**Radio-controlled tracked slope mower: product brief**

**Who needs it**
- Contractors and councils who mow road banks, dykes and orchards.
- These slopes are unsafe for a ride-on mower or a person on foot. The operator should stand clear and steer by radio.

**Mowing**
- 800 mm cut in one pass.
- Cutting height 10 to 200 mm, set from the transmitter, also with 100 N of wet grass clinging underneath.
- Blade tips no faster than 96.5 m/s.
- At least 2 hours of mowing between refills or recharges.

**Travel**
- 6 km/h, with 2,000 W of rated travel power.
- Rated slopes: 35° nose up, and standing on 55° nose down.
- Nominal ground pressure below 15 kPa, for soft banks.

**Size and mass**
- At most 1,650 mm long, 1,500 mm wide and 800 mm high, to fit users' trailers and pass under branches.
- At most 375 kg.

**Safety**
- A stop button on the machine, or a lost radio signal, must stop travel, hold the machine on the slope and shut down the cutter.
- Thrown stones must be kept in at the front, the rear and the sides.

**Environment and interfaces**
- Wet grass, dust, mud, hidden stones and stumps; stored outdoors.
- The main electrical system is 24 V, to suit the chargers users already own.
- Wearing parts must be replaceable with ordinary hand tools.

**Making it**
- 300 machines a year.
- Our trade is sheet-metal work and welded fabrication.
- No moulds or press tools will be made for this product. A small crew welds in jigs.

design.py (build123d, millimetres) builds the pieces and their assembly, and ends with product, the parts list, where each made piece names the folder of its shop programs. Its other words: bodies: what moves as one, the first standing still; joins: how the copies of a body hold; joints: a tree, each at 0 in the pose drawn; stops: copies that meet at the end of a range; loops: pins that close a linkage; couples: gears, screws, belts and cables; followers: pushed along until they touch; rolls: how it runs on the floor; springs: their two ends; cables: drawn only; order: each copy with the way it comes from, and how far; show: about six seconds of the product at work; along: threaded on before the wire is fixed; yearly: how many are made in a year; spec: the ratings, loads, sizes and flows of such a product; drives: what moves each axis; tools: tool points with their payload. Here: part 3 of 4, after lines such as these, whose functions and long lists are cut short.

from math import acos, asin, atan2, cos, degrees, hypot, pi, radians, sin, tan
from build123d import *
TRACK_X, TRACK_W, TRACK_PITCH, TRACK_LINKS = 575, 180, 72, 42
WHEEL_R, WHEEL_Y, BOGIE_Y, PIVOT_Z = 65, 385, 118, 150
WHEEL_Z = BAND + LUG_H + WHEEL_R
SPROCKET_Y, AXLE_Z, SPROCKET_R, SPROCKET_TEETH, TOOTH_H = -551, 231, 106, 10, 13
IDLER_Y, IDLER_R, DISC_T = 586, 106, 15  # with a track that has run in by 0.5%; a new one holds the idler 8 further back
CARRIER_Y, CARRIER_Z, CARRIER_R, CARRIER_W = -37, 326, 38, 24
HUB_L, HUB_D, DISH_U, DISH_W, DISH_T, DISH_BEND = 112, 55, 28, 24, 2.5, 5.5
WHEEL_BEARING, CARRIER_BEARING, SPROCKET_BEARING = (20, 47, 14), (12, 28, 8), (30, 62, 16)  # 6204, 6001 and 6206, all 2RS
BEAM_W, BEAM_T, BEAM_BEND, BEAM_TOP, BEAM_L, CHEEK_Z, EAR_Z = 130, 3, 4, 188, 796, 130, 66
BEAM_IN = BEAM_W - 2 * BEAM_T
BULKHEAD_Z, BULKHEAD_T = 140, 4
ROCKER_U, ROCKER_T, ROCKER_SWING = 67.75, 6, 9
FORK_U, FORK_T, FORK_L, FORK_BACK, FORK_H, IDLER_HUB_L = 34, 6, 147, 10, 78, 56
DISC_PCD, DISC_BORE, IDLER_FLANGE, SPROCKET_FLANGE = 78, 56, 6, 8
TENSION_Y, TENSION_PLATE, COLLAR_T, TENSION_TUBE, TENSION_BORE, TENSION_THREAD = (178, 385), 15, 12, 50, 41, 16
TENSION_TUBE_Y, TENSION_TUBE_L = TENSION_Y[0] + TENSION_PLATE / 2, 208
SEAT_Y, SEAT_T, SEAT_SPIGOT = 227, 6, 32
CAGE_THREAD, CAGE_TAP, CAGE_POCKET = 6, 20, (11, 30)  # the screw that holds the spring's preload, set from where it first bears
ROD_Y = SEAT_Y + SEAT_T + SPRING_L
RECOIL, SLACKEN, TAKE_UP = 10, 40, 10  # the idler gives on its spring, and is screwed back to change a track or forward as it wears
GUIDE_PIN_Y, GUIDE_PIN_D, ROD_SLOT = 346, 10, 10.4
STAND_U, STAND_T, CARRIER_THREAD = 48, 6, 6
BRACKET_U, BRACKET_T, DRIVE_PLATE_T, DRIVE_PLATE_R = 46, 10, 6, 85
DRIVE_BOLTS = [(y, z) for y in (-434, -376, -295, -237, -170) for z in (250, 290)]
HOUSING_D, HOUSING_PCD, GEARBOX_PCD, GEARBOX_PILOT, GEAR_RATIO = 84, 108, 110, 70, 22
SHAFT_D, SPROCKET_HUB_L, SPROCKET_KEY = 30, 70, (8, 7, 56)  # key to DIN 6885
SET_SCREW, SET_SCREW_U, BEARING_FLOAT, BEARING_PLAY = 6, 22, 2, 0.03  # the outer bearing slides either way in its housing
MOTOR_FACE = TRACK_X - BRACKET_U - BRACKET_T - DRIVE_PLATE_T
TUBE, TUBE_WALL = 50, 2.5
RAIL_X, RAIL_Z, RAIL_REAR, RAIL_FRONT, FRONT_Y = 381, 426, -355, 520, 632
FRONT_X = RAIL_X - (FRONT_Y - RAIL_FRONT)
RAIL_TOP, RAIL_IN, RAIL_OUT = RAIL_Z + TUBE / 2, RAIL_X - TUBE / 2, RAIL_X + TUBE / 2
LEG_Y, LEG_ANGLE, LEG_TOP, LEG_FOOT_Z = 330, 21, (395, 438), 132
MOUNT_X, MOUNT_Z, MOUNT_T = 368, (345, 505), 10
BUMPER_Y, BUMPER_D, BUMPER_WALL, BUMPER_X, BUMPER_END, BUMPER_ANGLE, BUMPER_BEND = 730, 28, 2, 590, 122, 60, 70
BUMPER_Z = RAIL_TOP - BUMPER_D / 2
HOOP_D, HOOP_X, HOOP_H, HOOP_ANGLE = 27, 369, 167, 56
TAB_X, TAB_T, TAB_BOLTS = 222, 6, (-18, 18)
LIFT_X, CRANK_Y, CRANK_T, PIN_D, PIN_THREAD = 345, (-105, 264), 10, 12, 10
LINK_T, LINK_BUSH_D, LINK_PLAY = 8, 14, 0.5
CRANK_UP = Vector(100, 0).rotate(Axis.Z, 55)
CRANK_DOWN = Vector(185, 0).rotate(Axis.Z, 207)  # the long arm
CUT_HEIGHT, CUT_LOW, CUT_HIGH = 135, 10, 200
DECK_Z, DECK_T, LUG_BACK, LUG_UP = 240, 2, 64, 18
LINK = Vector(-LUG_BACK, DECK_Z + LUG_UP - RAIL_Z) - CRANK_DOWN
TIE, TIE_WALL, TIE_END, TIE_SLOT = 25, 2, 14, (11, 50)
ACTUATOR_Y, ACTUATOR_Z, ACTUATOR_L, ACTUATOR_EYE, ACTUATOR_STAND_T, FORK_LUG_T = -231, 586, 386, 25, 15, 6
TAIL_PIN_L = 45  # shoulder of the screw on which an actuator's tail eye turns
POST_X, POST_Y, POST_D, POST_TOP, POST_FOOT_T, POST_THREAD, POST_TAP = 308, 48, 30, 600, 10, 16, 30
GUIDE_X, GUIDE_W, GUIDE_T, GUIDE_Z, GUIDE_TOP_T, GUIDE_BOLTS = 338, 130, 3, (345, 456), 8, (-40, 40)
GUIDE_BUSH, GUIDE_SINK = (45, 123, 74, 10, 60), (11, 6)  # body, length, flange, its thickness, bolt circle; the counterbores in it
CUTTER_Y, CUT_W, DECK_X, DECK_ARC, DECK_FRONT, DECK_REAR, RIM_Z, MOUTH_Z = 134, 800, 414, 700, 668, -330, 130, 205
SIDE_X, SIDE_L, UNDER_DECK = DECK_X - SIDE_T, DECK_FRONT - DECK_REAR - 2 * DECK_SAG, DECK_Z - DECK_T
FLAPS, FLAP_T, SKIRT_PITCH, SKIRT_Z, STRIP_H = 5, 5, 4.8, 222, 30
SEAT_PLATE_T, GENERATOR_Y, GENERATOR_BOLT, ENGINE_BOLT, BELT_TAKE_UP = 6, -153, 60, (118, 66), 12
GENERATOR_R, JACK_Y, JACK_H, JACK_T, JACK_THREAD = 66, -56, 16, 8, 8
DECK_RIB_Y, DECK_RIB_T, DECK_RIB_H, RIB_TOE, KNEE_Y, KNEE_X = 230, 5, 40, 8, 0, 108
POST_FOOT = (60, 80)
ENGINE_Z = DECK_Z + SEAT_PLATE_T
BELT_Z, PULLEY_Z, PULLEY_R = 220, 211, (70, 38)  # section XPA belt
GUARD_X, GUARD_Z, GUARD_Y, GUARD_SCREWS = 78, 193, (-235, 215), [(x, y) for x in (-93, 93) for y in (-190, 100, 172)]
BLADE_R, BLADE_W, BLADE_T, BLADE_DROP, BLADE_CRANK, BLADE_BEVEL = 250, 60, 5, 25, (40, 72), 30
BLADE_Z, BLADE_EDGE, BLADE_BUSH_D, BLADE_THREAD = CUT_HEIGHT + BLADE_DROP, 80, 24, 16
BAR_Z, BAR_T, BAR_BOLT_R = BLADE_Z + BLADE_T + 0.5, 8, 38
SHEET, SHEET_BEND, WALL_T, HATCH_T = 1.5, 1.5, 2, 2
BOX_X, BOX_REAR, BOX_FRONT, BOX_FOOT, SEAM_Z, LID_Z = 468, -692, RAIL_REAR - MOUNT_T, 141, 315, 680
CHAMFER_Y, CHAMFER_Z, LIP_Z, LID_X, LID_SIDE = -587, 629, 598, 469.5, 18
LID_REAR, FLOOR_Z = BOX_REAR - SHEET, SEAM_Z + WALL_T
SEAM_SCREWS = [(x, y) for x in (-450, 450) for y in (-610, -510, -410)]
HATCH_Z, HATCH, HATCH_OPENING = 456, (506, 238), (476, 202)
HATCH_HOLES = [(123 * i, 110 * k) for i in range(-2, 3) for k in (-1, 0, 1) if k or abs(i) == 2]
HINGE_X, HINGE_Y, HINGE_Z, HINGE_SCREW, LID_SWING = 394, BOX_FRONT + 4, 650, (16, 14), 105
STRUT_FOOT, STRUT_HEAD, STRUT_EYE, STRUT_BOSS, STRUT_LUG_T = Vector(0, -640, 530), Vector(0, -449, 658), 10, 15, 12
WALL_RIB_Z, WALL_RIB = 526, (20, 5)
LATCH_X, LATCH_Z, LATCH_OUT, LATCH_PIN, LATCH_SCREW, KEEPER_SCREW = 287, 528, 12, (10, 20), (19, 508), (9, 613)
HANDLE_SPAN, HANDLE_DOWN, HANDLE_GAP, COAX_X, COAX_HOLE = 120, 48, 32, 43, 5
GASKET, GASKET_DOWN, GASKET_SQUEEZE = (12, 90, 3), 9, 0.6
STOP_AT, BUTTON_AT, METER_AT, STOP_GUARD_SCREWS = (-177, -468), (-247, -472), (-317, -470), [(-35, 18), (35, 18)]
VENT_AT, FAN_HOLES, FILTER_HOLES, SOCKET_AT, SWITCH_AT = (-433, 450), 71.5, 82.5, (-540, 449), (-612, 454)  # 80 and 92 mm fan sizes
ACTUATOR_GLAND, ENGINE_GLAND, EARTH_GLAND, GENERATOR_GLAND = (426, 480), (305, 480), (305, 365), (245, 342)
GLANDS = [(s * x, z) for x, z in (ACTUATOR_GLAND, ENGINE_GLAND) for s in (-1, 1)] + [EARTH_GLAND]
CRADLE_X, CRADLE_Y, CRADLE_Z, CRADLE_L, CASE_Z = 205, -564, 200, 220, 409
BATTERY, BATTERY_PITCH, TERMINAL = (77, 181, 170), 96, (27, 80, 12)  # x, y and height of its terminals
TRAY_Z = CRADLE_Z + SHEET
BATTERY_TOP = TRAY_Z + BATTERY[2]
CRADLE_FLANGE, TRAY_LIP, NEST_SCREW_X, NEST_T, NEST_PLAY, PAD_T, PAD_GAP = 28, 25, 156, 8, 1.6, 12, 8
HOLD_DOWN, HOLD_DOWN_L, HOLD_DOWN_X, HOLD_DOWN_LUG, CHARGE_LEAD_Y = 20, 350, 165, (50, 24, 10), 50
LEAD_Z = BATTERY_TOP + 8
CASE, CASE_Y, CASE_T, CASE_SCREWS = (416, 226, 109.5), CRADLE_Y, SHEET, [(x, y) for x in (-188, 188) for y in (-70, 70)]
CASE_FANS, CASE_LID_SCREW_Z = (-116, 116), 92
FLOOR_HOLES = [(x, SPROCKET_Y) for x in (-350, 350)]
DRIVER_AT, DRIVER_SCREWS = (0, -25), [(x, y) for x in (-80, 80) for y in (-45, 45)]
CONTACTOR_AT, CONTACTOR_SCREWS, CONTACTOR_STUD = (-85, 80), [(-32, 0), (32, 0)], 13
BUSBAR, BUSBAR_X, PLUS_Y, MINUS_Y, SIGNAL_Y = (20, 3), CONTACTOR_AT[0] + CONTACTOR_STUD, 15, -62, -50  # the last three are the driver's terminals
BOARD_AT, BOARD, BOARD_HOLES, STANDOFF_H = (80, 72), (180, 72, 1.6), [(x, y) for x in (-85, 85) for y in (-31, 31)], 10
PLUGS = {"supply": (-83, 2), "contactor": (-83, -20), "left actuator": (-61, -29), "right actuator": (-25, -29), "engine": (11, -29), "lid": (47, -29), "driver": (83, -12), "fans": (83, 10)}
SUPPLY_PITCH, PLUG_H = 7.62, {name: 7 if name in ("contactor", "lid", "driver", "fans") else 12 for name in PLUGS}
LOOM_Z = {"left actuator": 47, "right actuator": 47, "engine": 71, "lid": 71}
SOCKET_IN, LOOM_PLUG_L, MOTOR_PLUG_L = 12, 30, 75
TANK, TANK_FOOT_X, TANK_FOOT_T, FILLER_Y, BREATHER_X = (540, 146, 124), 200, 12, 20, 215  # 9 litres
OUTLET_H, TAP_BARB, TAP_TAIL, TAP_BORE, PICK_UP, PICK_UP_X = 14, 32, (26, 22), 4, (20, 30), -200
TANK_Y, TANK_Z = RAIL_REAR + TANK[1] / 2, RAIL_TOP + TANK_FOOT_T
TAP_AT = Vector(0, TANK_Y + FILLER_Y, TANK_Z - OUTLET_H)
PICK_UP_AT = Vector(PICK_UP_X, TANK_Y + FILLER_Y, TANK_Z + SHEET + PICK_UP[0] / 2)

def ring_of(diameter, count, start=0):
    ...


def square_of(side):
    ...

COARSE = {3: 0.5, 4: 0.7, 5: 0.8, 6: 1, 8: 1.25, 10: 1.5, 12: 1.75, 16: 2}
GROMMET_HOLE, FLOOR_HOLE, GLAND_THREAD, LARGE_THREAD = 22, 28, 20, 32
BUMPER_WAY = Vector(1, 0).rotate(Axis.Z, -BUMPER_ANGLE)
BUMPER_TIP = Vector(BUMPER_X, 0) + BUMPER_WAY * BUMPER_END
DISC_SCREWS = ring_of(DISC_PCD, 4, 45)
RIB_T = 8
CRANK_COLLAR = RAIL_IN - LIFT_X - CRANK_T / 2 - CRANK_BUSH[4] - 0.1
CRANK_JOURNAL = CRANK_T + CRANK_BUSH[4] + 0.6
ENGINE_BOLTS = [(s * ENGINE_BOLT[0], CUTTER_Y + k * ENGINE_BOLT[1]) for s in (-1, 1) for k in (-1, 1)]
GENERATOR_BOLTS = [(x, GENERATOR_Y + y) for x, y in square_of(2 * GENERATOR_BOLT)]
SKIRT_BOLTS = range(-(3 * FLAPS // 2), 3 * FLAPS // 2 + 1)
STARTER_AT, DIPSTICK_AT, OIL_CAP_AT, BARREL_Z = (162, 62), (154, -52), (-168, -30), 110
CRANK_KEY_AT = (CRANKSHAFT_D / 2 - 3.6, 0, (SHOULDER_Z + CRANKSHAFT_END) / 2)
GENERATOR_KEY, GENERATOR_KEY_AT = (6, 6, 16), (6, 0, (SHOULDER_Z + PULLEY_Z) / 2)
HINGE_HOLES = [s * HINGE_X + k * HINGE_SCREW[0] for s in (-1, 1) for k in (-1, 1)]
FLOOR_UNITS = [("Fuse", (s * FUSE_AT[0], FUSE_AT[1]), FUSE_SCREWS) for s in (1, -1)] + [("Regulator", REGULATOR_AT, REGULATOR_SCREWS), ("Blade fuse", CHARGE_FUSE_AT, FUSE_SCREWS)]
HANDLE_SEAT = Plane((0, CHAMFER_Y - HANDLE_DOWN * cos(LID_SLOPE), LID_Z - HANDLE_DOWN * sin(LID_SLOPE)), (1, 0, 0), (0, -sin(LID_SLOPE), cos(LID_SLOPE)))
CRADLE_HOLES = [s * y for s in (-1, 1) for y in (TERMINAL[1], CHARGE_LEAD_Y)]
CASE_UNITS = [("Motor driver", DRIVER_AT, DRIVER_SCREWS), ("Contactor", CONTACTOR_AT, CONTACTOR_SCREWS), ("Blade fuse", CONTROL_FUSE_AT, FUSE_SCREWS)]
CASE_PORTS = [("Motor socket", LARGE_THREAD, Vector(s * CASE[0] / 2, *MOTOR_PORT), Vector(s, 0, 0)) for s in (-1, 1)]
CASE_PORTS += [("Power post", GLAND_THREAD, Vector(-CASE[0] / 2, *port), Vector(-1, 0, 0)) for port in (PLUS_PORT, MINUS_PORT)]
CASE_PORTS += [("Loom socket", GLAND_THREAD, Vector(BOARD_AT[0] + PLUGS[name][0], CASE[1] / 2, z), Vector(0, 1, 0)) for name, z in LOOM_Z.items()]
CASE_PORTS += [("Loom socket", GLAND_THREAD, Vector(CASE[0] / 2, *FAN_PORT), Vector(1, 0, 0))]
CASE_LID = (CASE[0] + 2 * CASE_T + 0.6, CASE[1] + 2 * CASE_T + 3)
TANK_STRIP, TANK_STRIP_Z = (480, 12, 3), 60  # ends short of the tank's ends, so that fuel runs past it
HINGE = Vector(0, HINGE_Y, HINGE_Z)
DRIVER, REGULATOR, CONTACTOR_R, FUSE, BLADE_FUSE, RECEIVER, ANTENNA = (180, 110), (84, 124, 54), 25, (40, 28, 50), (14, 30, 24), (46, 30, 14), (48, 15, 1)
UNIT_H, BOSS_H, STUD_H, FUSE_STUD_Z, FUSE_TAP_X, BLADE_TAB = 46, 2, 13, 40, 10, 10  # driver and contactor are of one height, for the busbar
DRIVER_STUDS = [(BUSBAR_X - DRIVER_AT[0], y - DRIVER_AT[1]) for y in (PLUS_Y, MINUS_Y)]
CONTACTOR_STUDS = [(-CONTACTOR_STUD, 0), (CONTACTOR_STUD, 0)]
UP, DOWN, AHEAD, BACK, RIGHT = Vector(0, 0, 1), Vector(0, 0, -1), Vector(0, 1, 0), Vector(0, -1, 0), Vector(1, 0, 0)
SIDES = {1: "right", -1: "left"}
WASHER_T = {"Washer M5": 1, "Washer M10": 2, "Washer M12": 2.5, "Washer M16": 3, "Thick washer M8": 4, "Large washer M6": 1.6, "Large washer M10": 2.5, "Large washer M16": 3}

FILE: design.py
TAIL_ROOM = TAIL_PIN_L - WASHER_T["Washer M12"] - ACTUATOR_STAND_T  # the tail eye floats between its stand and the nut's washer, in line with the fork
places, bodies = {}, {"frame": []}
joins, joints, stops, loops, couples, followers, springs, drives = [], [], [], [], [], [], [], []


def put(piece, place, body="frame"):
    places.setdefault(piece, []).append(place)
    bodies.setdefault(body, []).append(copy := f"{piece}-{len(places[piece])}")
    return copy


def at(point, way=UP, across=None):
    """The piece's z along way, and its x along across."""
    return Plane(origin=Vector(point), x_dir=across or (RIGHT if abs(way.Z) > 0.5 else UP), z_dir=way).location


def upright(s, x, t, y=0, z=0):
    """A plate drawn in side view, from x to x + t on side s."""
    return at((x if s > 0 else -x - t, y, z), RIGHT, AHEAD)


def facing(x=0, y=0, z=0):
    """A plate drawn in rear view, with its front face at y."""
    return at((x, y, z), BACK, RIGHT)


def fit(copies, way=None, travel=60, **more):
    step = {"put": [copies] if isinstance(copies, str) else list(copies), **more}
    return [step if way is None else {**step, "from": way, "travel": travel}]


def group(name, steps, way=None, travel=60, **more):
    return [{"group": name, "steps": steps}] + fit("@" + name, way, travel, **more)


def join(how, copy, *others):
    joins.extend([copy, other, how] for other in others)
    return copy


def screws(piece, points, way, body="frame", washer=None, path=None):
    """Screws whose heads face way, each on its washer if one is named. Those of M5 and up that go into a tapped hole get medium threadlocker."""
    way_in = lambda travel: {"path": path} if path else {"way": way, "travel": travel}
    steps = fit([put(washer, at(p, way), body) for p in points], **way_in(15)) if washer else []
    length = int(piece.rpartition("x")[2]) + 16 * piece.startswith("Shoulder")
    return steps + fit([put(piece, at(Vector(p) + way * WASHER_T.get(washer, 0), way), body) for p in points], **way_in(length + 5))


def nuts(piece, points, way, body="frame", washer=None):
    steps = fit([put(washer, at(p, way), body) for p in points], way, 35) if washer else []
    return steps + fit([put(piece, at(Vector(p) + way * WASHER_T.get(washer, 0), way), body) for p in points], way, 30)


def bolted(screw, points, way, grip, body="frame"):
    """Screws through a grip, with lock nuts behind."""
    thread = screw.rpartition(" ")[2].partition("x")[0]
    return screws(screw, points, way, body) + nuts("Lock nut " + thread, [Vector(p) - way * grip for p in points], -way, body)


def joint(name, on, point, axis=RIGHT, kind="hinge", **more):
    joints.append({"name": name, "type": kind, "on": on, "moves": name, "at": Vector(point), "axis": axis, **more})
    return name


def each_side(build):
    return [step for s, side in SIDES.items() for step in build(s, side)]


def frame():
    rear = put("Rear tube", Pos(-RAIL_IN, -LEG_Y, RAIL_Z))
    front = put("Front tube", at((FRONT_X, FRONT_Y, RAIL_Z), UP, -RIGHT))
    steps, later = fit(rear), []
    for s, side in SIDES.items():
        out = RIGHT * s
        rail = join("weld", put("Rail", at((s * RAIL_X, RAIL_REAR, RAIL_Z), UP * s, AHEAD)), rear)
        corner = join("weld", put("Corner tube", at((s * RAIL_X, RAIL_FRONT, RAIL_Z), UP * s, AHEAD - out)), rail, front)
        slope = out * sin(radians(LEG_ANGLE)) + DOWN * cos(radians(LEG_ANGLE))
        beam = put("Track beam", Pos(s * TRACK_X, 0, 0))
        legs = [join("weld", put("Leg", at((s * LEG_TOP[0], y, LEG_TOP[1]), BACK * s, slope)), rail, beam) for y in (-LEG_Y, LEG_Y)]
        mount = join("weld", put("Box mount", facing(s * MOUNT_X, RAIL_REAR, sum(MOUNT_Z) / 2)), rail)
        stand = join("weld", put("Actuator stand", upright(s, LIFT_X + TAIL_ROOM / 2, ACTUATOR_STAND_T, ACTUATOR_Y, ACTUATOR_Z)), rail)
        steps += fit(rail, out) + fit(corner, UP)
        later += fit(legs, out + DOWN) + group(f"{side} beam", track_beam(s, beam), out, 200) + fit(mount, BACK) + fit(stand, UP)
        later += fit([join("weld", put("Crush tube", at((s * RAIL_X, POST_Y + y, RAIL_Z), out)), rail) for y in GUIDE_BOLTS], out)
        crossings = [(rear, TANK_FOOT_X, -LEG_Y)] + [(front, TAB_X + x, FRONT_Y) for x in TAB_BOLTS]
        later += fit([join("weld", put("Crush tube", Pos(s * x, y, RAIL_Z)), tube) for tube, x, y in crossings], UP)
    return steps + fit(front, UP) + later


def track_beam(s, beam):
    x = s * TRACK_X
    pivot = join("weld", put("Pivot tube", at((x - BEAM_IN / 2, 0, PIVOT_Z), RIGHT)), beam)
    nut_plate = join("weld", put("Tension nut plate", facing(x, TENSION_Y[0] + TENSION_PLATE / 2, AXLE_Z)), beam)
    collar = join("weld", put("Tension collar", facing(x, TENSION_Y[1] + COLLAR_T / 2, AXLE_Z)), beam)
    tube = join("weld", put("Tension tube", at((x, TENSION_TUBE_Y, AXLE_Z), AHEAD, RIGHT)), nut_plate, collar)
    brackets = [join("weld", put("Drive bracket", upright(1, x + u, 0)), beam) for u in (BRACKET_U, -BRACKET_U - BRACKET_T)]
    stands = [join("weld", put("Carrier stand", upright(1, x + u, 0, CARRIER_Y, CARRIER_Z)), beam) for u in (STAND_U, -STAND_U - STAND_T)]
    bulkheads = [join("weld", put("Bulkhead", facing(x, y + BULKHEAD_T / 2)), beam) for y in (-LEG_Y, LEG_Y)]
    return fit(beam) + fit([pivot, *bulkheads], DOWN, 120) + fit([nut_plate, collar], UP) + fit(tube, AHEAD, 230) + fit(stands + brackets, UP)


def axle_set(centre, hub, body, on, kind, bearing, half, size, spacer):
    """Two bearings pressed into a hub with a sleeve between them, the axle through them and a spacer on each end."""
    steps, length = [], {"Wheel": BEAM_IN, "Bogie": 2 * ROCKER_U, "Idler": 2 * FORK_U, "Carrier": 2 * STAND_U}[kind]
    axle = put(f"{kind} axle", at(centre - RIGHT * (length / 2), RIGHT), on)
    for way in (RIGHT, -RIGHT):
        seat = at(centre + way * (half - size[2]), way)
        if way.X < 0:
            steps += fit(put(kind.replace("Bogie", "Wheel") + " sleeve", at(seat.position, RIGHT), on), way, 2 * half)
        steps += fit([join("press", put(f"Bearing {bearing} outer", seat, body), hub), put(f"Bearing {bearing} inner", seat, on)], way, 30)
    steps += fit(axle, RIGHT, length + 10)
    for way in (RIGHT, -RIGHT):
        steps += fit(put(spacer, at(centre + way * half, way), on), way, 45)
    return steps


def axle_screws(centre, reach, body, screw="Socket screw M10x25", washer="Large washer M10"):
    return [step for way in (RIGHT, -RIGHT) for step in screws(screw, [centre + way * reach], way, body, washer)]


def follows_track(name, wheel, side):
    couples.append({"follows": name, "drive": f"{side} sprocket", "between": [wheel, f"Sprocket-{1 + (side == 'left')}"], "belt": f"Track-{1 + (side == 'left')}"})


def road_wheel(name, centre, on, kind, side):
    joint(name, on, centre, -RIGHT)
    hub = put("Wheel hub", at(centre, RIGHT), name)
    steps = fit(hub)
    for way in (RIGHT, -RIGHT):
        steps += fit(dish := join("weld", put("Wheel dish", at(centre + way * DISH_U, way), name), hub), way)
    follows_track(name, dish, side)
    return group(name, steps + axle_set(centre, hub, name, on, kind, "6204", HUB_L / 2, WHEEL_BEARING, f"{kind} spacer"), DOWN, 160)


def road_wheels(s, side):
    x, n, steps = s * TRACK_X, 1 + (s < 0), []
    pivot = Vector(x, 0, PIVOT_Z)
    bogie = joint(f"{side} bogie", "frame", pivot, range=[-ROCKER_SWING, ROCKER_SWING], holds_by="load")
    for way in (RIGHT, -RIGHT):
        steps += fit(join("press", put("Pivot bush", at(pivot + way * (BEAM_W / 2), way)), f"Pivot tube-{n}"), way, 30)
    steps += fit(put("Bogie shaft", at(pivot - RIGHT * ROCKER_U, RIGHT), bogie), RIGHT * s, 150)
    for way in (RIGHT, -RIGHT):
        steps += fit(put("Rocker plate", upright(way.X, way.X * x + ROCKER_U, ROCKER_T, 0, PIVOT_Z), bogie), way, 20)
    steps += axle_screws(pivot, ROCKER_U + ROCKER_T, bogie, "Hex bolt M12x25", "Washer M12")
    for k, y in enumerate((-WHEEL_Y, -BOGIE_Y, BOGIE_Y, WHEEL_Y), 1):
        centre, on = Vector(x, y, WHEEL_Z), bogie if abs(y) == BOGIE_Y else "frame"
        steps += road_wheel(f"{side} wheel {k}", centre, on, "Bogie" if on == bogie else "Wheel", side)
        steps += axle_screws(centre, ROCKER_U + ROCKER_T if on == bogie else BEAM_W / 2, on)
    centre = Vector(x, CARRIER_Y, CARRIER_Z)
    name = joint(f"{side} carrier", "frame", centre, -RIGHT)
    roller = put("Carrier roller", at(centre, RIGHT), name)
    follows_track(name, roller, side)
    steps += group(name, fit(roller) + axle_set(centre, roller, name, "frame", "Carrier", "6001", CARRIER_W / 2, CARRIER_BEARING, "Carrier spacer"), UP, 80)
    return steps + axle_screws(centre, STAND_U + STAND_T, "frame", "Socket screw M6x16", None)

def idler(s, side):
    x, back = s * TRACK_X, IDLER_Y - FORK_L
    centre = Vector(x, IDLER_Y, AXLE_Z)
    n, pitch = 1 + (s < 0), COARSE[TENSION_THREAD]
    setting, slide = f"{side} tension screw", f"{side} tensioner"
    screw = put("Hex bolt M16x130", at((x, SEAT_Y - 130, AXLE_Z), BACK), setting)
    lock = put("Nut M16", at((x, TENSION_Y[0] - TENSION_PLATE / 2, AXLE_Z), BACK), setting)
    # The screw also goes forward by TAKE_UP as the track wears further; the range ends where this track is taut
    joint(setting, "frame", (x, TENSION_Y[0], AXLE_Z), AHEAD, "screw", pitch=pitch, range=[-360 * SLACKEN / pitch, 0], holds_by=[lock, f"Tension nut plate-{n}"])
    joint(slide, "frame", (x, SEAT_Y, AXLE_Z), AHEAD, "slide", range=[-SLACKEN, 0])
    fork = joint(f"{side} recoil", slide, (x, ROD_Y, AXLE_Z), AHEAD, "slide", range=[-RECOIL, 0])  # the rod rides on the spring, but slides in the frame's tube
    name = joint(f"{side} idler", fork, centre, -RIGHT)
    seat = put("Spring seat", at((x, SEAT_Y, AXLE_Z), AHEAD), slide)
    spring = put("Recoil spring", at((x, SEAT_Y + SEAT_T, AXLE_Z), AHEAD), slide)
    followers.append({"joint": slide, "between": [seat, screw], "toward": -1})  # the pull of the track, through the spring, keeps the seat on the screw
    pin = join("press", put("Guide pin", at((x - TENSION_TUBE / 2, GUIDE_PIN_Y, AXLE_Z), RIGHT)), f"Tension tube-{n}")
    plate_ = put("Fork back", facing(x, back + FORK_BACK, AXLE_Z), fork)
    rod = join("weld", put("Tension rod", at((x, ROD_Y, AXLE_Z), AHEAD, RIGHT), fork), plate_)
    cheeks = [join("weld", put("Fork cheek", upright(k, k * x + FORK_U, FORK_T, IDLER_Y, AXLE_Z), fork), plate_) for k in (1, -1)]
    hub, disc = put("Idler hub", at(centre, RIGHT * s, AHEAD), name), put("Idler disc", at(centre - RIGHT * (s * DISC_T / 2), RIGHT * s, AHEAD), name)
    wheel = fit(hub) + fit(disc, RIGHT * s) + screws("Socket screw M8x20", [centre + (-s * (DISC_T / 2 + IDLER_FLANGE), y, z) for y, z in DISC_SCREWS], RIGHT * -s, name)
    wheel += axle_set(centre, hub, name, fork, "Idler", "6204", IDLER_HUB_L / 2, WHEEL_BEARING, "Wheel spacer")
    cage = put("Socket screw M6x35", at((x, SEAT_Y + CAGE_POCKET[1], AXLE_Z), BACK), fork)
    built = fit(plate_) + fit(rod, BACK) + fit(cheeks, AHEAD, 160) + group(name, wheel, AHEAD, 160) + axle_screws(centre, FORK_U + FORK_T, fork)
    built += fit(spring, BACK) + fit(seat, BACK) + fit(cage, BACK, 70)
    follows_track(name, disc, side)
    springs.append({"copy": spring, "from": [slide, (x, SEAT_Y + SEAT_T, AXLE_Z)], "to": [fork, (x, ROD_Y, AXLE_Z)]})
    stops.extend([{"joint": fork, "at": -RECOIL, "between": [rod, seat]}, {"joint": fork, "at": 0, "between": [cage, seat]}])
    screw_in = group(setting, fit(screw) + fit(lock, AHEAD, 80), BACK, 65)
    return screw_in + group(fork, built, AHEAD, 170) + fit(pin, RIGHT * s)


def track_drive(s, side):
    out, centre = RIGHT * s, Vector(s * TRACK_X, SPROCKET_Y, AXLE_Z)
    name, rotor = joint(f"{side} sprocket", "frame", centre, -RIGHT), joint(f"{side} rotor", "frame", centre, -RIGHT)
    face, plate_u = BRACKET_U + BRACKET_T, BRACKET_U + BRACKET_T + DRIVE_PLATE_T
    plate_bolts = lambda k: screws("Socket screw M10x18", [(s * (TRACK_X + k * plate_u), y, z) for y, z in DRIVE_BOLTS], out * k, washer="Washer M10")
    steps = fit(put("Motor plate", upright(s, MOTOR_FACE, DRIVE_PLATE_T, SPROCKET_Y, AXLE_Z)))
    unit = at(centre - out * plate_u, out, UP)
    parts = [put(piece, unit, body) for piece, body in (("Gearbox", "frame"), ("Track motor", "frame"), ("Motor brake", "frame"), ("Gearbox output", name), ("Gearbox sun", rotor), ("Motor rotor", rotor))]
    steps += fit(parts, -out, 160) + screws("Socket screw M10x20", [centre - out * face + (0, y, z) for y, z in ring_of(GEARBOX_PCD, 4, 45)], out)
    steps += fit(put("Sprocket key", at(centre + UP * (SHAFT_D / 2 - 4), out, UP), name), UP, 20)
    hub, disc = put("Sprocket hub", at(centre, out, UP), name), put("Sprocket", at(centre - out * (DISC_T / 2), out, BACK), name)
    steps += group(name, fit(hub) + fit(disc, out) + screws("Socket screw M10x20", [centre + (-s * (DISC_T / 2 + SPROCKET_FLANGE), y, z) for y, z in DISC_SCREWS], -out, name), out, 130)
    steps += screws(f"Set screw M{SET_SCREW}x10", [centre + out * SET_SCREW_U + UP * (DISC_BORE / 2)], UP, name)
    steps += fit(put("Sprocket spacer", at(centre + out * (SPROCKET_HUB_L / 2), out), name), out)
    seat = at(centre + out * (face - BEARING_FLOAT), out, UP)
    steps += fit([put("Bearing 6206 outer", seat), join("press", put("Bearing 6206 inner", seat, name), parts[3])], out)
    steps = group(f"{side} drive", steps, BACK, 480) + plate_bolts(-1)
    steps += fit(put("Track", Pos(s * TRACK_X, 0, 0)), in_place="wound")  # an endless track, levered over the wheels with the idler screwed back
    outer = put("Bearing plate", upright(s, TRACK_X + face, DRIVE_PLATE_T, SPROCKET_Y, AXLE_Z))
    rib = join("weld", put("Plate rib", upright(s, TRACK_X + plate_u, RIB_T, SPROCKET_Y, AXLE_Z)), outer)
    housing = put("Bearing housing", at(centre + out * face, out, UP))
    built = fit(outer) + fit(rib, out) + fit(housing, -out) + screws("Socket screw M8x16", [centre + out * plate_u + (0, y, z) for y, z in ring_of(HOUSING_PCD, 4)], out)
    couples.append({"follows": rotor, "drive": name, "ratio": GEAR_RATIO, "between": [parts[4], parts[3]], "unit": True})
    # 1000 W at 3060 rpm through 22 to 1 gives 139 rpm, which is 6 km/h; the brake holds 440 N m at the sprocket
    drives.append({"joint": name, "by": [parts[1], parts[5]], "rated": 65, "peak": 195, "speed": 834, "brake": True})
    return steps + group(f"{side} outer bearing", built, out) + plate_bolts(1)


def lift_state(turn):
    """How far the deck rises and the actuators extend when the cranks turn from where they stand."""
    low, high = CRANK_DOWN.rotate(Axis.Z, turn), CRANK_UP.rotate(Axis.Z, turn) - CRANK_UP
    rise = low.Y - (LINK.length**2 - (LUG_BACK + low.X) ** 2) ** 0.5 - (CRANK_DOWN + LINK).Y
    return rise, hypot(ACTUATOR_L + high.X, high.Y) - ACTUATOR_L


def stroke_at(cut):
    """The actuators' travel for a cutting height."""
    high, low = -16, 42
    for _ in range(20):
        turn = (high + low) / 2
        high, low = (turn, low) if lift_state(turn)[0] > cut - CUT_HEIGHT else (high, turn)
    return round(lift_state(turn)[1], 1)


STROKE = [stroke_at(CUT_LOW), stroke_at(CUT_HIGH)]


def guide(s, side):
    out, top = RIGHT * s, GUIDE_Z[1] + GUIDE_TOP_T
    channel = put("Guide channel", at((s * GUIDE_X, POST_Y, GUIDE_Z[1]), UP, out))
    built = fit(channel) + fit(join("weld", put("Guide plate", at((s * POST_X, POST_Y, GUIDE_Z[1]), UP, out)), channel), UP)
    bush = put("Guide bush", Pos(s * POST_X, POST_Y, top))
    liner = join("press", put("Guide liner", Pos(s * POST_X, POST_Y, top + GUIDE_BUSH[3] - GUIDE_BUSH[1])), bush)
    built += group(f"{side} guide bush", fit(bush) + fit(liner, DOWN, 35), UP, 130)
    built += screws("Socket screw M6x12", [(s * POST_X + x, POST_Y + y, top + GUIDE_BUSH[3] - 6) for x, y in ring_of(GUIDE_BUSH[4], 4, 45)], UP)
    spots = lambda x: [(s * x, POST_Y + y, RAIL_Z) for y in GUIDE_BOLTS]
    steps = screws("Socket screw M10x90", spots(RAIL_OUT), out) + fit([put("Washer M10", at(p, -out)) for p in spots(RAIL_IN)], -out)
    steps += fit([put("Guide spacer", at(p, out)) for p in spots(GUIDE_X)], -out)
    return steps + group(f"{side} guide", built, -out) + nuts("Lock nut M10", spots(GUIDE_X - GUIDE_T), -out, washer="Washer M10")


def cranks(s, side):
    out, steps = RIGHT * s, []
    for end, y in zip(("rear", "front"), CRANK_Y):
        spot = lambda x: Vector(s * x, y, RAIL_Z)
        name = joint(f"{side} {end} crank", "frame", spot(LIFT_X))
        crank = put("Crank", upright(s, LIFT_X - CRANK_T / 2, CRANK_T, y, RAIL_Z), name)
        bush = join("press", put("Crank bush", at(spot(LIFT_X + CRANK_T / 2), out), name), crank)
        steps += fit(put("Crank pivot", at(spot(RAIL_IN), out)), -out, 70) + group(name, fit(crank) + fit(bush, out), -out, 20)
        steps += screws("Hex bolt M16x100", [spot(RAIL_OUT)], out, washer="Washer M16")
        steps += nuts("Lock nut M16", [spot(RAIL_IN - CRANK_COLLAR - CRANK_JOURNAL)], -out, washer="Large washer M16")
    return steps


LINK_X = LIFT_X + (CRANK_T + LINK_T + LINK_PLAY) / 2


def pins(s):
    """Where a pin lies, from its x, the y of its crank and the arm that leads to it."""
    return lambda x, y, arm: Vector(s * x, y + arm.X, RAIL_Z + arm.Y)


def link_pin(s, y, arm, body):
    out, pin = RIGHT * s, pins(s)
    return fit(put("Link bush", at(pin(LIFT_X + CRANK_T / 2, y, arm), out), body), out, 15) + screws("Socket screw M10x20", [pin(LIFT_X + 1.5 * CRANK_T, y, arm)], out, body)


def deck_links(s, side):
    out, pin, steps = RIGHT * s, pins(s), []
    for end, y in zip(("rear", "front"), CRANK_Y):
        name = joint(f"{side} {end} link", f"{side} {end} crank", pin(LINK_X, y, CRANK_DOWN))
        steps += fit(put("Deck link", at(pin(LINK_X - s * LINK_T / 2, y, CRANK_DOWN), RIGHT, (0, LINK.X, LINK.Y)), name), out, 30)
        steps += link_pin(s, y, CRANK_DOWN + LINK, "deck")
        loops.append({"between": [name, "deck"], "at": pin(LINK_X, y, CRANK_DOWN + LINK), "axis": RIGHT})
    return steps


def linkage(s, side):
    out, pin, steps = RIGHT * s, pins(s), []
    for end, y in zip(("rear", "front"), CRANK_Y):
        steps += link_pin(s, y, CRANK_DOWN, f"{side} {end} crank")
    tie = joint(f"{side} tie bar", f"{side} rear crank", pin(LIFT_X, CRANK_Y[0], CRANK_UP))
    loops.append({"between": [tie, f"{side} front crank"], "at": pin(LIFT_X, CRANK_Y[1], CRANK_UP), "axis": RIGHT})
    bar = put("Tie bar", at(pin(LIFT_X, CRANK_Y[0] - TIE_END, CRANK_UP), UP, AHEAD), tie)
    tail, nose = Vector(s * LIFT_X, ACTUATOR_Y, ACTUATOR_Z), Vector(s * LIFT_X, ACTUATOR_Y + ACTUATOR_L, ACTUATOR_Z)
    lugs = [join("weld", put("Fork lug", upright(k, k * nose.X + TIE / 2, FORK_LUG_T, nose.Y, nose.Z), tie), bar) for k in (1, -1)]
    steps += group(tie, fit(bar) + fit(lugs, UP), UP)
    steps += screws("Shoulder screw 12x25", [pin(LIFT_X + TIE / 2, y, CRANK_UP) for y in CRANK_Y], out, tie)
    steps += nuts("Lock nut M10", [pin(LIFT_X - TIE / 2, y, CRANK_UP) for y in CRANK_Y], -out, tie)
    case = joint(f"{side} actuator case", "frame", tail)
    rod = joint(f"{side} actuator", case, nose, AHEAD, "slide", range=STROKE)
    parts = [put(piece, at(tail, UP * s, out), body) for piece, body in (("Actuator drive", case), ("Actuator tube", case), ("Actuator rod", rod))]
    join("press", parts[1], parts[0])
    loops.append({"between": [rod, tie], "at": nose, "axis": RIGHT})
    drives.append({"joint": rod, "by": parts[1:], "rated": 3000, "peak": 4000, "speed": 8, "brake": True})
    steps += fit(parts, UP, 80) + screws(f"Shoulder screw 12x{TAIL_PIN_L}", [tail + out * (TAIL_ROOM / 2 + ACTUATOR_STAND_T)], out, washer="Washer M12")
    steps += nuts("Lock nut M10", [tail - out * (TAIL_ROOM / 2)], -out, washer="Washer M10")
    head = nose + out * (TIE / 2 + FORK_LUG_T)
    steps += screws("Shoulder screw 12x40", [head], out, tie, "Washer M12")
    return steps + nuts("Lock nut M10", [head + out * (WASHER_T["Washer M12"] - 40)], -out, tie, "Washer M10")


def deck():
    name = joint("deck", "frame", (POST_X, POST_Y, GUIDE_Z[1]), UP, "slide")
    top, arcs = put("Deck plate", Pos(0, 0, UNDER_DECK), name), {"Front rim": (DECK_FRONT, AHEAD), "Rear rim": (DECK_REAR, BACK)}
    on_arc = lambda y, way: at(AHEAD * y - way * DECK_ARC, UP, RIGHT * way.Y)
    sides = [join("weld", put("Deck side", at((s * SIDE_X, (DECK_FRONT + DECK_REAR) / 2, RIM_Z), UP, RIGHT * s), name), top) for s in SIDES]
    rims = [join("weld", put(piece, on_arc(*arc), name), top) for piece, arc in arcs.items()]
    rib = join("weld", put("Deck rib", facing(0, DECK_RIB_Y, UNDER_DECK), name), top, *sides)
    steps = fit(top) + fit(sides, DOWN) + fit(rims, DOWN, 120) + fit(rib, DOWN, 120)
    for s, wall in zip(SIDES, sides):
        knee = join("weld", put("Deck knee", at((0, KNEE_Y - DECK_RIB_T * (s < 0), UNDER_DECK), BACK * s, RIGHT * s), name), top, wall)
        spots = [POST_X - POST_FOOT[0] / 2, POST_X + POST_FOOT[0] / 2 - DECK_RIB_T]
        stringers = [put("Deck stringer", upright(s, x, DECK_RIB_T, (KNEE_Y + DECK_RIB_Y - DECK_RIB_T) / 2, UNDER_DECK), name) for x in spots]
        steps += fit(knee, DOWN, 120) + fit([join("weld", piece, top, knee, rib) for piece in stringers], DOWN, 120)
    fittings = [put("Engine seat", Pos(0, 0, DECK_Z), name), *[put("Post foot", Pos(s * POST_X, POST_Y, DECK_Z), name) for s in SIDES]]
    fittings += [put("Deck lug", upright(s, LIFT_X - CRANK_T / 2, CRANK_T, y - LUG_BACK, DECK_Z + LUG_UP), name) for s in SIDES for y in CRANK_Y]
    steps += fit([join("weld", piece, top) for piece in fittings], UP) + fit(join("weld", put("Jack lug", facing(0, JACK_Y, ENGINE_Z + JACK_H), name), fittings[0]), UP)
    for y, out in arcs.values():
        arc = on_arc(y, out)
        steps += fit([put("Skirt flap", arc * Rot(0, 0, 3 * SKIRT_PITCH * (k - FLAPS // 2)), name) for k in range(FLAPS)], out) + fit(put("Skirt strip", arc, name), out)
        for way in [out.rotate(Axis.Z, k * SKIRT_PITCH) for k in SKIRT_BOLTS]:
            steps += bolted("Hex bolt M8x20", [arc.position + UP * SKIRT_Z + way * (DECK_ARC + FLAP_T + DECK_T)], way, FLAP_T + 2 * DECK_T, name)
    steps += fit([put("Post", Pos(s * POST_X, POST_Y, DECK_Z + POST_FOOT_T), name) for s in SIDES], UP)
    steps += screws("Hex bolt M16x40", [(s * POST_X, POST_Y, UNDER_DECK) for s in SIDES], DOWN, name, "Washer M16")
    steps = group(name, steps + power(name) + each_side(deck_links), DOWN, 450)
    steps += fit([put("Post cap", Pos(s * POST_X, POST_Y, POST_TOP), name) for s in SIDES], UP)
    return steps + screws("Hex bolt M16x30", [(s * POST_X, POST_Y, POST_TOP + 6) for s in SIDES], UP, name)


def power(on):
    """Engine, generator, belt and cutter, on the deck."""
    cutter, rotor = joint("cutter", on, (0, CUTTER_Y, ENGINE_Z), DOWN), joint("generator rotor", on, (0, GENERATOR_Y, ENGINE_Z), DOWN)
    base, axis = Pos(0, CUTTER_Y, ENGINE_Z), lambda z, y=CUTTER_Y: Pos(0, y, z)
    engine = [put(piece, base, on) for piece in ("Engine block", "Engine shroud", "Fan screen", "Starter", "Muffler", "Carburettor", "Intake elbow")]
    engine += [put("Dipstick", base * Pos(*DIPSTICK_AT), on), put("Oil filler", base * Pos(*OIL_CAP_AT), on), put("Crankshaft", base, cutter)]
    steps = fit([put("Generator", axis(ENGINE_Z, GENERATOR_Y), on), put("Generator rotor", axis(ENGINE_Z, GENERATOR_Y), rotor)], UP)
    steps += fit([put("Carriage bolt M8x30", at((x, y, UNDER_DECK), DOWN), on) for x, y in GENERATOR_BOLTS], DOWN, 35) + nuts("Lock nut M8", [(x, y, ENGINE_Z + 10) for x, y in GENERATOR_BOLTS], UP, on)
    jack = [put(piece, at((0, y, ENGINE_Z + JACK_H), AHEAD, RIGHT), on) for piece, y in (("Hex bolt M8x50", GENERATOR_Y + GENERATOR_R + 50), ("Nut M8", JACK_Y))]
    steps += group("jack screw", fit(jack[0]) + fit(jack[1], BACK, 45), AHEAD, 40)
    steps += fit(engine, UP, 100) + screws("Hex bolt M10x25", [(x, y, UNDER_DECK) for x, y in ENGINE_BOLTS], DOWN, on)
    steps += fit([put("Crankshaft key", axis(0) * Pos(CRANK_KEY_AT), cutter), put("Generator key", axis(0, GENERATOR_Y) * Pos(GENERATOR_KEY_AT), rotor)], RIGHT, 20)
    pulleys = [put("Generator pulley", axis(BELT_Z, GENERATOR_Y), rotor), put("Engine pulley", axis(BELT_Z), cutter)]
    steps += fit(pulleys, DOWN, 80) + screws("Hex bolt M8x20", [(0, GENERATOR_Y, PULLEY_Z)], DOWN, rotor, "Thick washer M8")
    steps += fit(belt := put("Belt", Pos(0, 0, BELT_Z), on), in_place="wound")  # an endless belt, laid on with the generator slid forward
    couples.append({"follows": rotor, "drive": cutter, "between": pulleys, "belt": belt})
    steps += fit([put(piece, axis(GUARD_Z), on) for piece in ("Belt guard", "Pulley guard")], DOWN, 80)
    steps += screws("Button screw M5x10", [(x, y, UNDER_DECK - SHEET) for x, y in GUARD_SCREWS], DOWN, on, "Washer M5")
    built = fit(put("Blade bar", axis(BAR_Z), cutter)) + fit(put("Cutter hub", axis(BAR_Z + BAR_T), cutter), UP)
    built += screws("Hex bolt M10x20", [(0, CUTTER_Y + s * BAR_BOLT_R, BAR_Z) for s in SIDES], DOWN, cutter)
    for k, s in enumerate(SIDES, 1):
        pivot = Vector(s * BLADE_R, CUTTER_Y, BLADE_Z)
        blade = joint(f"blade {k}", cutter, pivot, UP)  # flung straight by its speed, it folds back on a stone
        built += fit(put("Blade", at(pivot, UP, RIGHT * s), blade), DOWN) + fit(put("Blade bush", at(pivot), cutter), DOWN)
        built += screws("Hex bolt M16x30", [pivot + DOWN * 4], DOWN, cutter) + nuts("Thin nut M16", [(pivot.X, pivot.Y, BAR_Z + BAR_T)], UP, cutter)
    # Governed to 2200 rpm without load, which holds the blade tips to 92 m/s
    drives.append({"joint": cutter, "by": [engine[0], engine[-1]], "rated": 30, "peak": 32, "speed": 13200})
    return steps + group(cutter, built, DOWN, 80) + screws("Centre bolt UNF 11x45", [(0, CUTTER_Y, BAR_Z)], DOWN, cutter, "Washer M12")


def bumper():
    bar = put("Bumper bar", Pos(0, BUMPER_Y, BUMPER_Z))
    hoop = join("weld", put("Bumper hoop", facing(0, BUMPER_Y, BUMPER_Z)), bar)
    shield = join("weld", put("Shield", facing(0, BUMPER_Y + HOOP_D / 2 + SHEET, BUMPER_Z)), bar, hoop)
    tabs = [join("weld", put("Bumper tab", Pos(s * TAB_X, FRONT_Y, RAIL_TOP)), bar) for s in SIDES]
    steps = fit(bar) + fit(hoop, UP) + fit(tabs, UP) + fit(shield, AHEAD)
    for s in SIDES:
        way = Vector(s * BUMPER_WAY.X, BUMPER_WAY.Y)
        steps += fit(join("press", put("Tube plug", at((s * BUMPER_TIP.X, BUMPER_Y + BUMPER_TIP.Y, BUMPER_Z), way)), bar), way, 20)
    return group("bumper", steps, UP) + bolted("Hex bolt M10x70", [(s * TAB_X + x, FRONT_Y, RAIL_TOP + TAB_T) for s in SIDES for x in TAB_BOLTS], UP, TUBE + TAB_T)


def clinched(d, host, points, way):
    return fit([join("press", put(f"Clinch nut M{d}", at(p, way)), host) for p in points], way, 10)


def glands(spots, piece="Gland", **way_in):
    return fit([put(piece, at((x, BOX_FRONT, z), AHEAD)) for x, z in spots], **way_in) + nuts(f"{piece} nut", [(x, BOX_FRONT - WALL_T, z) for x, z in spots], BACK)

def box():
    floor = put("Box floor", Pos(0, 0, SEAM_Z))
    shell = join("weld", put("Upper box", Pos()), floor)
    front = join("weld", put("Front wall", facing(0, BOX_FRONT)), floor, shell)
    sides = {s: join("weld", put("Cradle side", at((0, CRADLE_Y, TRAY_Z), UP, RIGHT * s)), floor) for s in SIDES}
    ends = [join("weld", put("Cradle end", facing(0, CRADLE_Y + y, TRAY_Z)), *sides.values()) for y in (-CRADLE_L / 2, CRADLE_L / 2 + SHEET)]
    built = fit(ends[0])
    for s, side in SIDES.items():
        spots = lambda z: [(x, CRADLE_Y + y, z) for x, y in CASE_SCREWS if s * x > 0]
        lug = join("weld", put("Hold down lug", at((s * HOLD_DOWN_X, CRADLE_Y, BATTERY_TOP + PAD_GAP - HOLD_DOWN_LUG[2]), UP, RIGHT * s)), sides[s])
        nutted = fit(sides[s]) + clinched(6, sides[s], spots(TRAY_Z + SHEET), UP) + clinched(5, sides[s], spots(CASE_Z - SHEET), DOWN)
        built += group(f"{side} cradle side", nutted + fit(lug, RIGHT * -s), AHEAD)
    steps = fit(floor) + group("cradle", built + fit(ends[1], AHEAD), UP, 130)
    built = fit(shell) + clinched(4, shell, [(s * LATCH_X + k * LATCH_SCREW[0], BOX_REAR + SHEET, LATCH_SCREW[1]) for s in SIDES for k in SIDES], AHEAD)
    hatch = join("weld", put("Hatch frame", facing(0, BOX_REAR + SHEET + HATCH_T, HATCH_Z)), shell)
    built += group("hatch frame", fit(hatch) + clinched(5, hatch, [(x, BOX_REAR + SHEET + HATCH_T, HATCH_Z + z) for x, z in HATCH_HOLES], AHEAD), AHEAD)
    for s in SIDES:
        built += fit(join("weld", put("Strut boss", at(STRUT_FOOT + RIGHT * (s * (BOX_X - SHEET)), RIGHT * -s)), shell), RIGHT * -s)
    steps += group("upper box", built, UP, 120)
    rib = join("weld", put("Wall rib", Pos(0, BOX_FRONT - WALL_T - WALL_RIB[0] / 2, WALL_RIB_Z)), front, shell)
    steps += group("front wall", fit(front) + clinched(5, front, [(x, BOX_FRONT - WALL_T, HINGE_Z - HINGE_SCREW[1]) for x in HINGE_HOLES], BACK) + fit(rib, BACK), AHEAD)
    for s in SIDES:
        steps += fit([join("snap", put("Case grommet", at((s * CRADLE_X, CRADLE_Y + y, LEAD_Z), RIGHT * s)), sides[s]) for y in CRADLE_HOLES], RIGHT * s, 15)
    for piece, (x, y), holes in FLOOR_UNITS:
        steps += fit(put(piece, Pos(x, y, FLOOR_Z) * Rot(0, 0, 180 * (x < 0))), UP, 380) + screws("Button screw M4x8", [(x + dx, y + dy, SEAM_Z) for dx, dy in holes], DOWN)
    lower = put("Lower box", Pos())
    steps += group("lower box", fit(lower) + clinched(6, lower, [(x, y, SEAM_Z - SHEET) for x, y in SEAM_SCREWS], DOWN), DOWN, 140)
    steps += screws("Button screw M6x10", [(x, y, FLOOR_Z) for x, y in SEAM_SCREWS], UP)
    steps += fit([join("snap", put("Floor grommet", Pos(x, y, FLOOR_Z)), floor) for x, y in FLOOR_HOLES], UP, 15)
    steps += glands(GLANDS[:-1], way=AHEAD, travel=15)
    fan, wall = Vector(BOX_X - SHEET - 25, *VENT_AT), lambda x, spot, holes: [(x, spot[0] + y, spot[1] + z) for y, z in holes]
    steps += fit(put("Fan", at(fan, RIGHT, AHEAD)), -RIGHT, 30) + bolted("Button screw M4x35", wall(BOX_X, VENT_AT, square_of(FAN_HOLES)), RIGHT, 25 + SHEET)
    left = lambda spot: at((-BOX_X, *spot), -RIGHT, AHEAD)
    steps += fit([put("Air filter", left(VENT_AT)), put("Charge socket", left(SOCKET_AT)), put("Main switch", left(SWITCH_AT))], -RIGHT)
    steps += bolted("Button screw M4x16", wall(-BOX_X - 6, VENT_AT, square_of(FILTER_HOLES)), -RIGHT, 6 + SHEET)
    steps += bolted("Button screw M4x10", wall(-BOX_X - 3, SOCKET_AT, [(-19, 0), (19, 0)]), -RIGHT, 3 + SHEET)
    steps += fit(put("Panel nut", at((SHEET - BOX_X, *SWITCH_AT), RIGHT)), RIGHT)
    steps = group("box", steps, UP, 450) + screws("Hex bolt M10x16", [(s * MOUNT_X, BOX_FRONT - WALL_T, z) for s in SIDES for z in MOUNT_Z], BACK, washer="Large washer M10", path=[(0, -60, 0), (0, 0, 360)])
    from_below = [(0, 12, 0), (0, 0, -330)]
    return steps + glands([EARTH_GLAND], path=from_below) + glands([GENERATOR_GLAND], "Large gland", path=from_below)


def batteries():
    tray_ = put("Battery tray", Pos(0, CRADLE_Y, CRADLE_Z))
    built = fit(tray_) + clinched(6, tray_, [(s * NEST_SCREW_X, CRADLE_Y, CRADLE_Z) for s in SIDES], DOWN) + fit(put("Battery nest", Pos(0, CRADLE_Y, TRAY_Z)), UP)
    built += screws("Socket screw M6x16", [(s * NEST_SCREW_X, CRADLE_Y, TRAY_Z + NEST_T) for s in SIDES], UP, washer="Large washer M6")
    steps = group("battery tray", built, DOWN, 60) + screws("Button screw M6x8", [(x, CRADLE_Y + y, CRADLE_Z) for x, y in CASE_SCREWS], DOWN)
    steps += fit([put(piece, Pos(k * BATTERY_PITCH, CRADLE_Y, TRAY_Z)) for k, piece in ((-1, "Drive battery"), (0, "Drive battery"), (1, "Starter battery"))], UP, 480)
    z = BATTERY_TOP + PAD_GAP
    bar = put("Hold down", Pos(-HOLD_DOWN_L / 2, CRADLE_Y, z + HOLD_DOWN / 2))
    steps += group("hold down", fit(bar) + fit(join("glue", put("Battery pad", Pos(0, CRADLE_Y, z - PAD_T)), bar), DOWN), UP, 320)
    return steps + screws("Socket screw M6x30", [(s * HOLD_DOWN_X, CRADLE_Y, z + HOLD_DOWN) for s in SIDES], UP)


def in_case(x, y, z):
    return Vector(x, CASE_Y + y, CASE_Z + z)


def electrics():
    case, (w, l, h) = put("Controller case", at(in_case(0, 0, 0))), CASE
    on_floor = lambda spot, holes, z=CASE_T: [in_case(spot[0] + x, spot[1] + y, z) for x, y in holes]
    built = fit(case) + fit([join("press", put("Standoff", at(p)), case) for p in on_floor(BOARD_AT, BOARD_HOLES, 0)], DOWN, 15)
    for s in SIDES:
        built += clinched(4, case, [in_case(s * (w / 2 - CASE_T), 0, CASE_LID_SCREW_Z)], RIGHT * -s)
    built += fit(put("Relay board", at(in_case(*BOARD_AT, STANDOFF_H))), UP, 120) + screws("Socket screw M3x6", on_floor(BOARD_AT, BOARD_HOLES, STANDOFF_H + BOARD[2]), UP)
    plugs = []
    for piece, d, spot, way in CASE_PORTS:
        built += fit(put(piece, at(in_case(*spot), way)), way, 30) + nuts("Large gland nut" if d == LARGE_THREAD else "Gland nut", [in_case(*spot) - way * CASE_T], -way)
        if piece.endswith("socket"):
            plugs += fit(put(piece.replace("socket", "plug"), at(in_case(*spot), way)), way, 12)
    for piece, spot, holes in CASE_UNITS:
        built += fit(put(piece, at(in_case(*spot, CASE_T))), UP, 120) + screws("Button screw M4x8", on_floor(spot, holes, 0), DOWN)
    boss = CASE_T + UNIT_H + BOSS_H
    built += fit(put("Busbar", at(in_case(BUSBAR_X, PLUS_Y, boss))), UP, 70) + nuts("Nut M8", [in_case(BUSBAR_X, y, boss + BUSBAR[1]) for y in (PLUS_Y, CONTACTOR_AT[1])], UP)
    built += nuts("Nut M8", on_floor(DRIVER_AT, DRIVER_STUDS[1:], boss) + on_floor(CONTACTOR_AT, CONTACTOR_STUDS[:1], boss), UP)
    steps = group("controller", built, UP, 280) + screws("Socket screw M5x8", on_floor((0, 0), CASE_SCREWS), UP) + plugs
    top = CASE_Z + h + CASE_T
    built = fit(put("Case lid", at((0, CASE_Y, top), DOWN, RIGHT))) + fit([put("Fan", Pos(x, CASE_Y, top - CASE_T - 25)) for x in CASE_FANS], DOWN)
    built += bolted("Button screw M4x35", [(x + dx, CASE_Y + dy, top) for x in CASE_FANS for dx, dy in square_of(FAN_HOLES)], UP, 25 + CASE_T)
    steps += group("case lid", built, UP, 200)
    for s in SIDES:
        steps += screws("Button screw M4x8", [in_case(s * CASE_LID[0] / 2, 0, CASE_LID_SCREW_Z)], RIGHT * s)
    return steps


def lid():
    name = "lid"
    sheet = put("Lid", Pos(), name)
    built = fit(sheet) + [step for s in SIDES for step in fit(join("weld", put("Lid cheek", upright(s, LID_X, SHEET), name), sheet), RIGHT * s)]
    top = lambda spot, z=0: Pos(*spot, LID_Z + z)
    built += fit([put("Stop guard", top(STOP_AT), name), put("Start button", top(BUTTON_AT), name), join("snap", put("Voltmeter", top(METER_AT), name), sheet)], UP)
    built += screws("Socket screw M5x10", [(STOP_AT[0] + x, STOP_AT[1] + y, LID_Z - SHEET) for x, y in STOP_GUARD_SCREWS], DOWN, name) + fit(put("Stop button", top(STOP_AT), name), UP)
    built += fit([put("Panel nut", at((*spot, LID_Z - SHEET), DOWN), name) for spot in (STOP_AT, BUTTON_AT)], DOWN)
    slope, normal = HANDLE_SEAT.location, HANDLE_SEAT.z_dir
    built += fit(join("snap", put("Antenna grommet", slope * Pos(COAX_X, 0), name), sheet), normal, 10)
    handle = put("Handle", slope, name)
    built += group("handle", fit(handle) + fit(join("glue", put("Antenna", slope * Pos(0, 0, HANDLE_GAP - ANTENNA[2]), name), handle), -normal), normal)
    # The receiver sits on double-sided foam tape
    stuck = [put("Receiver", slope * Pos(0, 0, -SHEET - RECEIVER[2]), name)]
    stuck += [put("Lid gasket", slope * Pos(s * (LID_X - GASKET[0] / 2 - 0.5), -GASKET_DOWN, -SHEET - GASKET[2]), name) for s in SIDES]
    built += fit([join("glue", piece, sheet) for piece in stuck], -normal, 20)
    built += bolted("Socket screw M6x16", [HANDLE_SEAT.from_local_coords((s * HANDLE_SPAN / 2, 0, 7)) for s in SIDES], normal, 7 + SHEET, name)
    steps, unlatched = [], {}
    for s, side in SIDES.items():
        wall, x = Pos(s * LATCH_X, BOX_REAR, LATCH_Z), s * LATCH_X
        keeper = put("Latch keeper", wall, name)
        built += fit(keeper, BACK) + bolted("Button screw M5x12", [(x + k * KEEPER_SCREW[0], LID_REAR - 2, KEEPER_SCREW[1]) for k in SIDES], BACK, 2 + SHEET, name)
        lever = joint(f"{side} latch", "frame", (x, BOX_REAR - LATCH_OUT, LATCH_Z), -RIGHT, range=[0, 70], holds_by="hand")
        loop = joint(f"{side} latch loop", lever, (x, BOX_REAR - LATCH_PIN[0], LATCH_Z - LATCH_PIN[1]), RIGHT, range=[-3, 100])
        parts = [put("Latch base", wall), put("Latch lever", wall, lever), put("Latch loop", wall, loop)]
        steps += fit(parts, path=[(0, 0, 5), (0, -60, 0)]) + screws("Button screw M4x8", [(x + k * LATCH_SCREW[0], BOX_REAR - 1.5, LATCH_SCREW[1]) for k in SIDES], BACK)
        followers.append({"joint": loop, "between": [parts[2], keeper], "pushed": True})  # a finger flips the loop off its keeper
        unlatched[lever] = 70
    leaves = [[put(piece, Pos(s * HINGE_X, HINGE_Y, HINGE_Z), body) for piece, body in (("Hinge leaf", "frame"), ("Lid hinge leaf", name))] for s in SIDES]
    for s, side in SIDES.items():
        out, face = RIGHT * s, BOX_X - SHEET - STRUT_BOSS
        foot, head, way = STRUT_FOOT + out * (face - STRUT_EYE / 2), STRUT_HEAD + out * (face - STRUT_EYE / 2), (STRUT_HEAD - STRUT_FOOT).normalized()
        rod = joint(f"{side} strut rod", "frame", foot)
        tube = joint(f"{side} strut", rod, foot, way, "slide")
        strut = [put("Strut rod", at(foot, way, RIGHT), rod), put("Strut tube", at(foot, way, RIGHT), tube)]
        loops.append({"between": [tube, name], "at": head, "axis": RIGHT})
        built += fit(join("weld", put("Strut lug", upright(s, face, STRUT_LUG_T, head.Y, head.Z), name), sheet), DOWN) + fit(strut, DOWN)
        built += screws("Shoulder screw 8x10", [head - out * (STRUT_EYE / 2)], -out, name)
        steps += screws("Shoulder screw 8x10", [foot - out * (STRUT_EYE / 2)], -out, path=[(-250 * s, 0, 0), (0, -120, 0)])
    joint(name, "frame", HINGE, -RIGHT, range=[0, LID_SWING], after=unlatched, holds_by=strut)
    stops.extend([{"joint": name, "at": 0, "between": [sheet, "Upper box-1"]}, {"joint": name, "at": LID_SWING, "between": strut}])
    built += fit(leaves[0], AHEAD) + fit(leaves[1], AHEAD) + bolted("Button screw M5x12", [(x, BOX_FRONT + 2, HINGE_Z + HINGE_SCREW[1]) for x in HINGE_HOLES], AHEAD, 2 + SHEET, name)
    return group(name, built, UP, 170) + screws("Button screw M5x8", [(x, BOX_FRONT + 2, HINGE_Z - HINGE_SCREW[1]) for x in HINGE_HOLES], AHEAD) + steps


def tank():
    base, top = Pos(0, TANK_Y, TANK_Z), Pos(0, TANK_Y + FILLER_Y, TANK_Z + TANK[2])
    shell, drain = put("Tank shell", base), Pos(TAP_AT)
    cover = join("weld", put("Tank top", base), shell)
    under = [put("Tank outlet", drain), *[put("Tank foot", Pos(s * TANK_FOOT_X, TANK_Y, RAIL_TOP)) for s in SIDES]]
    boss = join("weld", put("Tank outlet", top * Pos(BREATHER_X, 0, -SHEET - OUTLET_H)), cover)
    strip = join("weld", put("Tank strip", base * Pos(0, (TANK[1] - TANK_STRIP[1]) / 2 - SHEET, TANK_STRIP_Z)), shell)
    built = fit(shell) + fit(strip, UP, 130) + group("tank top", fit(cover) + fit(boss, DOWN), UP, 130) + fit([join("weld", piece, shell) for piece in under], DOWN) + fit(join("weld", put("Filler neck", top), cover), UP)
    built += fit(join("rests", put("Fuel pick-up", at(PICK_UP_AT, -RIGHT)), shell), path=[(PICK_UP[1] / 2 - PICK_UP_X, 0, 0), (0, 0, 160)])
    built += fit(put("Fuel tap", drain * Rot(0, 0, 90)), DOWN) + fit([put("Breather", top * Pos(BREATHER_X, 0)), put("Fuel cap", top)], UP)
    return group("tank", built, UP, 200) + screws("Hex bolt M10x60", [(s * TANK_FOOT_X, -LEG_Y, RAIL_Z - TUBE / 2) for s in SIDES], DOWN)


order = frame() + tank() + each_side(road_wheels) + each_side(idler) + each_side(track_drive) + each_side(cranks) + each_side(guide) + deck() + each_side(linkage)
order += box() + batteries() + electrics() + lid() + bumper()


# ================================================================ Cables
cables = []
LEAD_X, LOOM_LANE, CHARGE_LANE = 40 - BOX_X, -398, (-425, 400)
MAIN_D, CHARGE_D, MOTOR_CABLE_D, GENERATOR_CABLE_D, THIN_D = 11, 9, 20, 19, 4  # 35 mm2, 25 mm2, 3 x 16 mm2 with and without signal cores, 2.5 mm2


def lead(d, colour, *legs):
    """A cable along straight runs with round corners. A leg is a list of points on the frame, or a body and its points; between legs it hangs free, with slack for the whole travel."""
    through = []
    for body, points in [leg if isinstance(leg, tuple) else ("frame", leg) for leg in legs]:
        corners = [Vector(p) for p in points]
        runs = [(b - a).normalized() for a, b in zip(corners, corners[1:])]
        through.append([body, corners[0], runs[0]])
        for p, a, b in zip(corners[1:], runs, runs[1:]):
            back = 3.2 * d * tan(radians(a.get_angle(b)) / 2)
            through += [[body, p - a * back, a], [body, p + b * back, b]]
        through.append([body, corners[-1], runs[-1]])
    cables.append({"d": d, "finish": colour + " rubber", "through": through})


def from_plug(name, z, dy=0):
    """Straight up from a plug of the relay board."""
    x, y = BOARD_AT[0] + PLUGS[name][0], BOARD_AT[1] + PLUGS[name][1] + dy
    return [in_case(x, y, STANDOFF_H + BOARD[2] + PLUG_H[name]), in_case(x, y, z)]


def loom(name, d):
    """Leads from the board to a socket in the front of the case; gives the way on from its plug to the lane."""
    start, front = from_plug(name, LOOM_Z[name]), CASE_Y + CASE[1] / 2
    x, _, z = start[1]
    lead(d, "black", [*start, (x, front - SOCKET_IN, z)])
    return [Vector(x, front + LOOM_PLUG_L, z), Vector(x, LOOM_LANE, z)]


def terminal(k, plus, way):
    """The side of a terminal of battery -1, 0 or 1; plus is to the front."""
    return Vector(k * BATTERY_PITCH + TERMINAL[0] + 4 * way, CRADLE_Y + (1 if plus else -1) * TERMINAL[1], LEAD_Z)


def gland(spot, lane, s=1):
    return [(s * spot[0], lane, spot[1]), (s * spot[0], BOX_FRONT + 30, spot[1])]


def on_engine(spot, dx=0, dy=0):
    return Vector(spot) + (dx, CUTTER_Y + dy, ENGINE_Z)
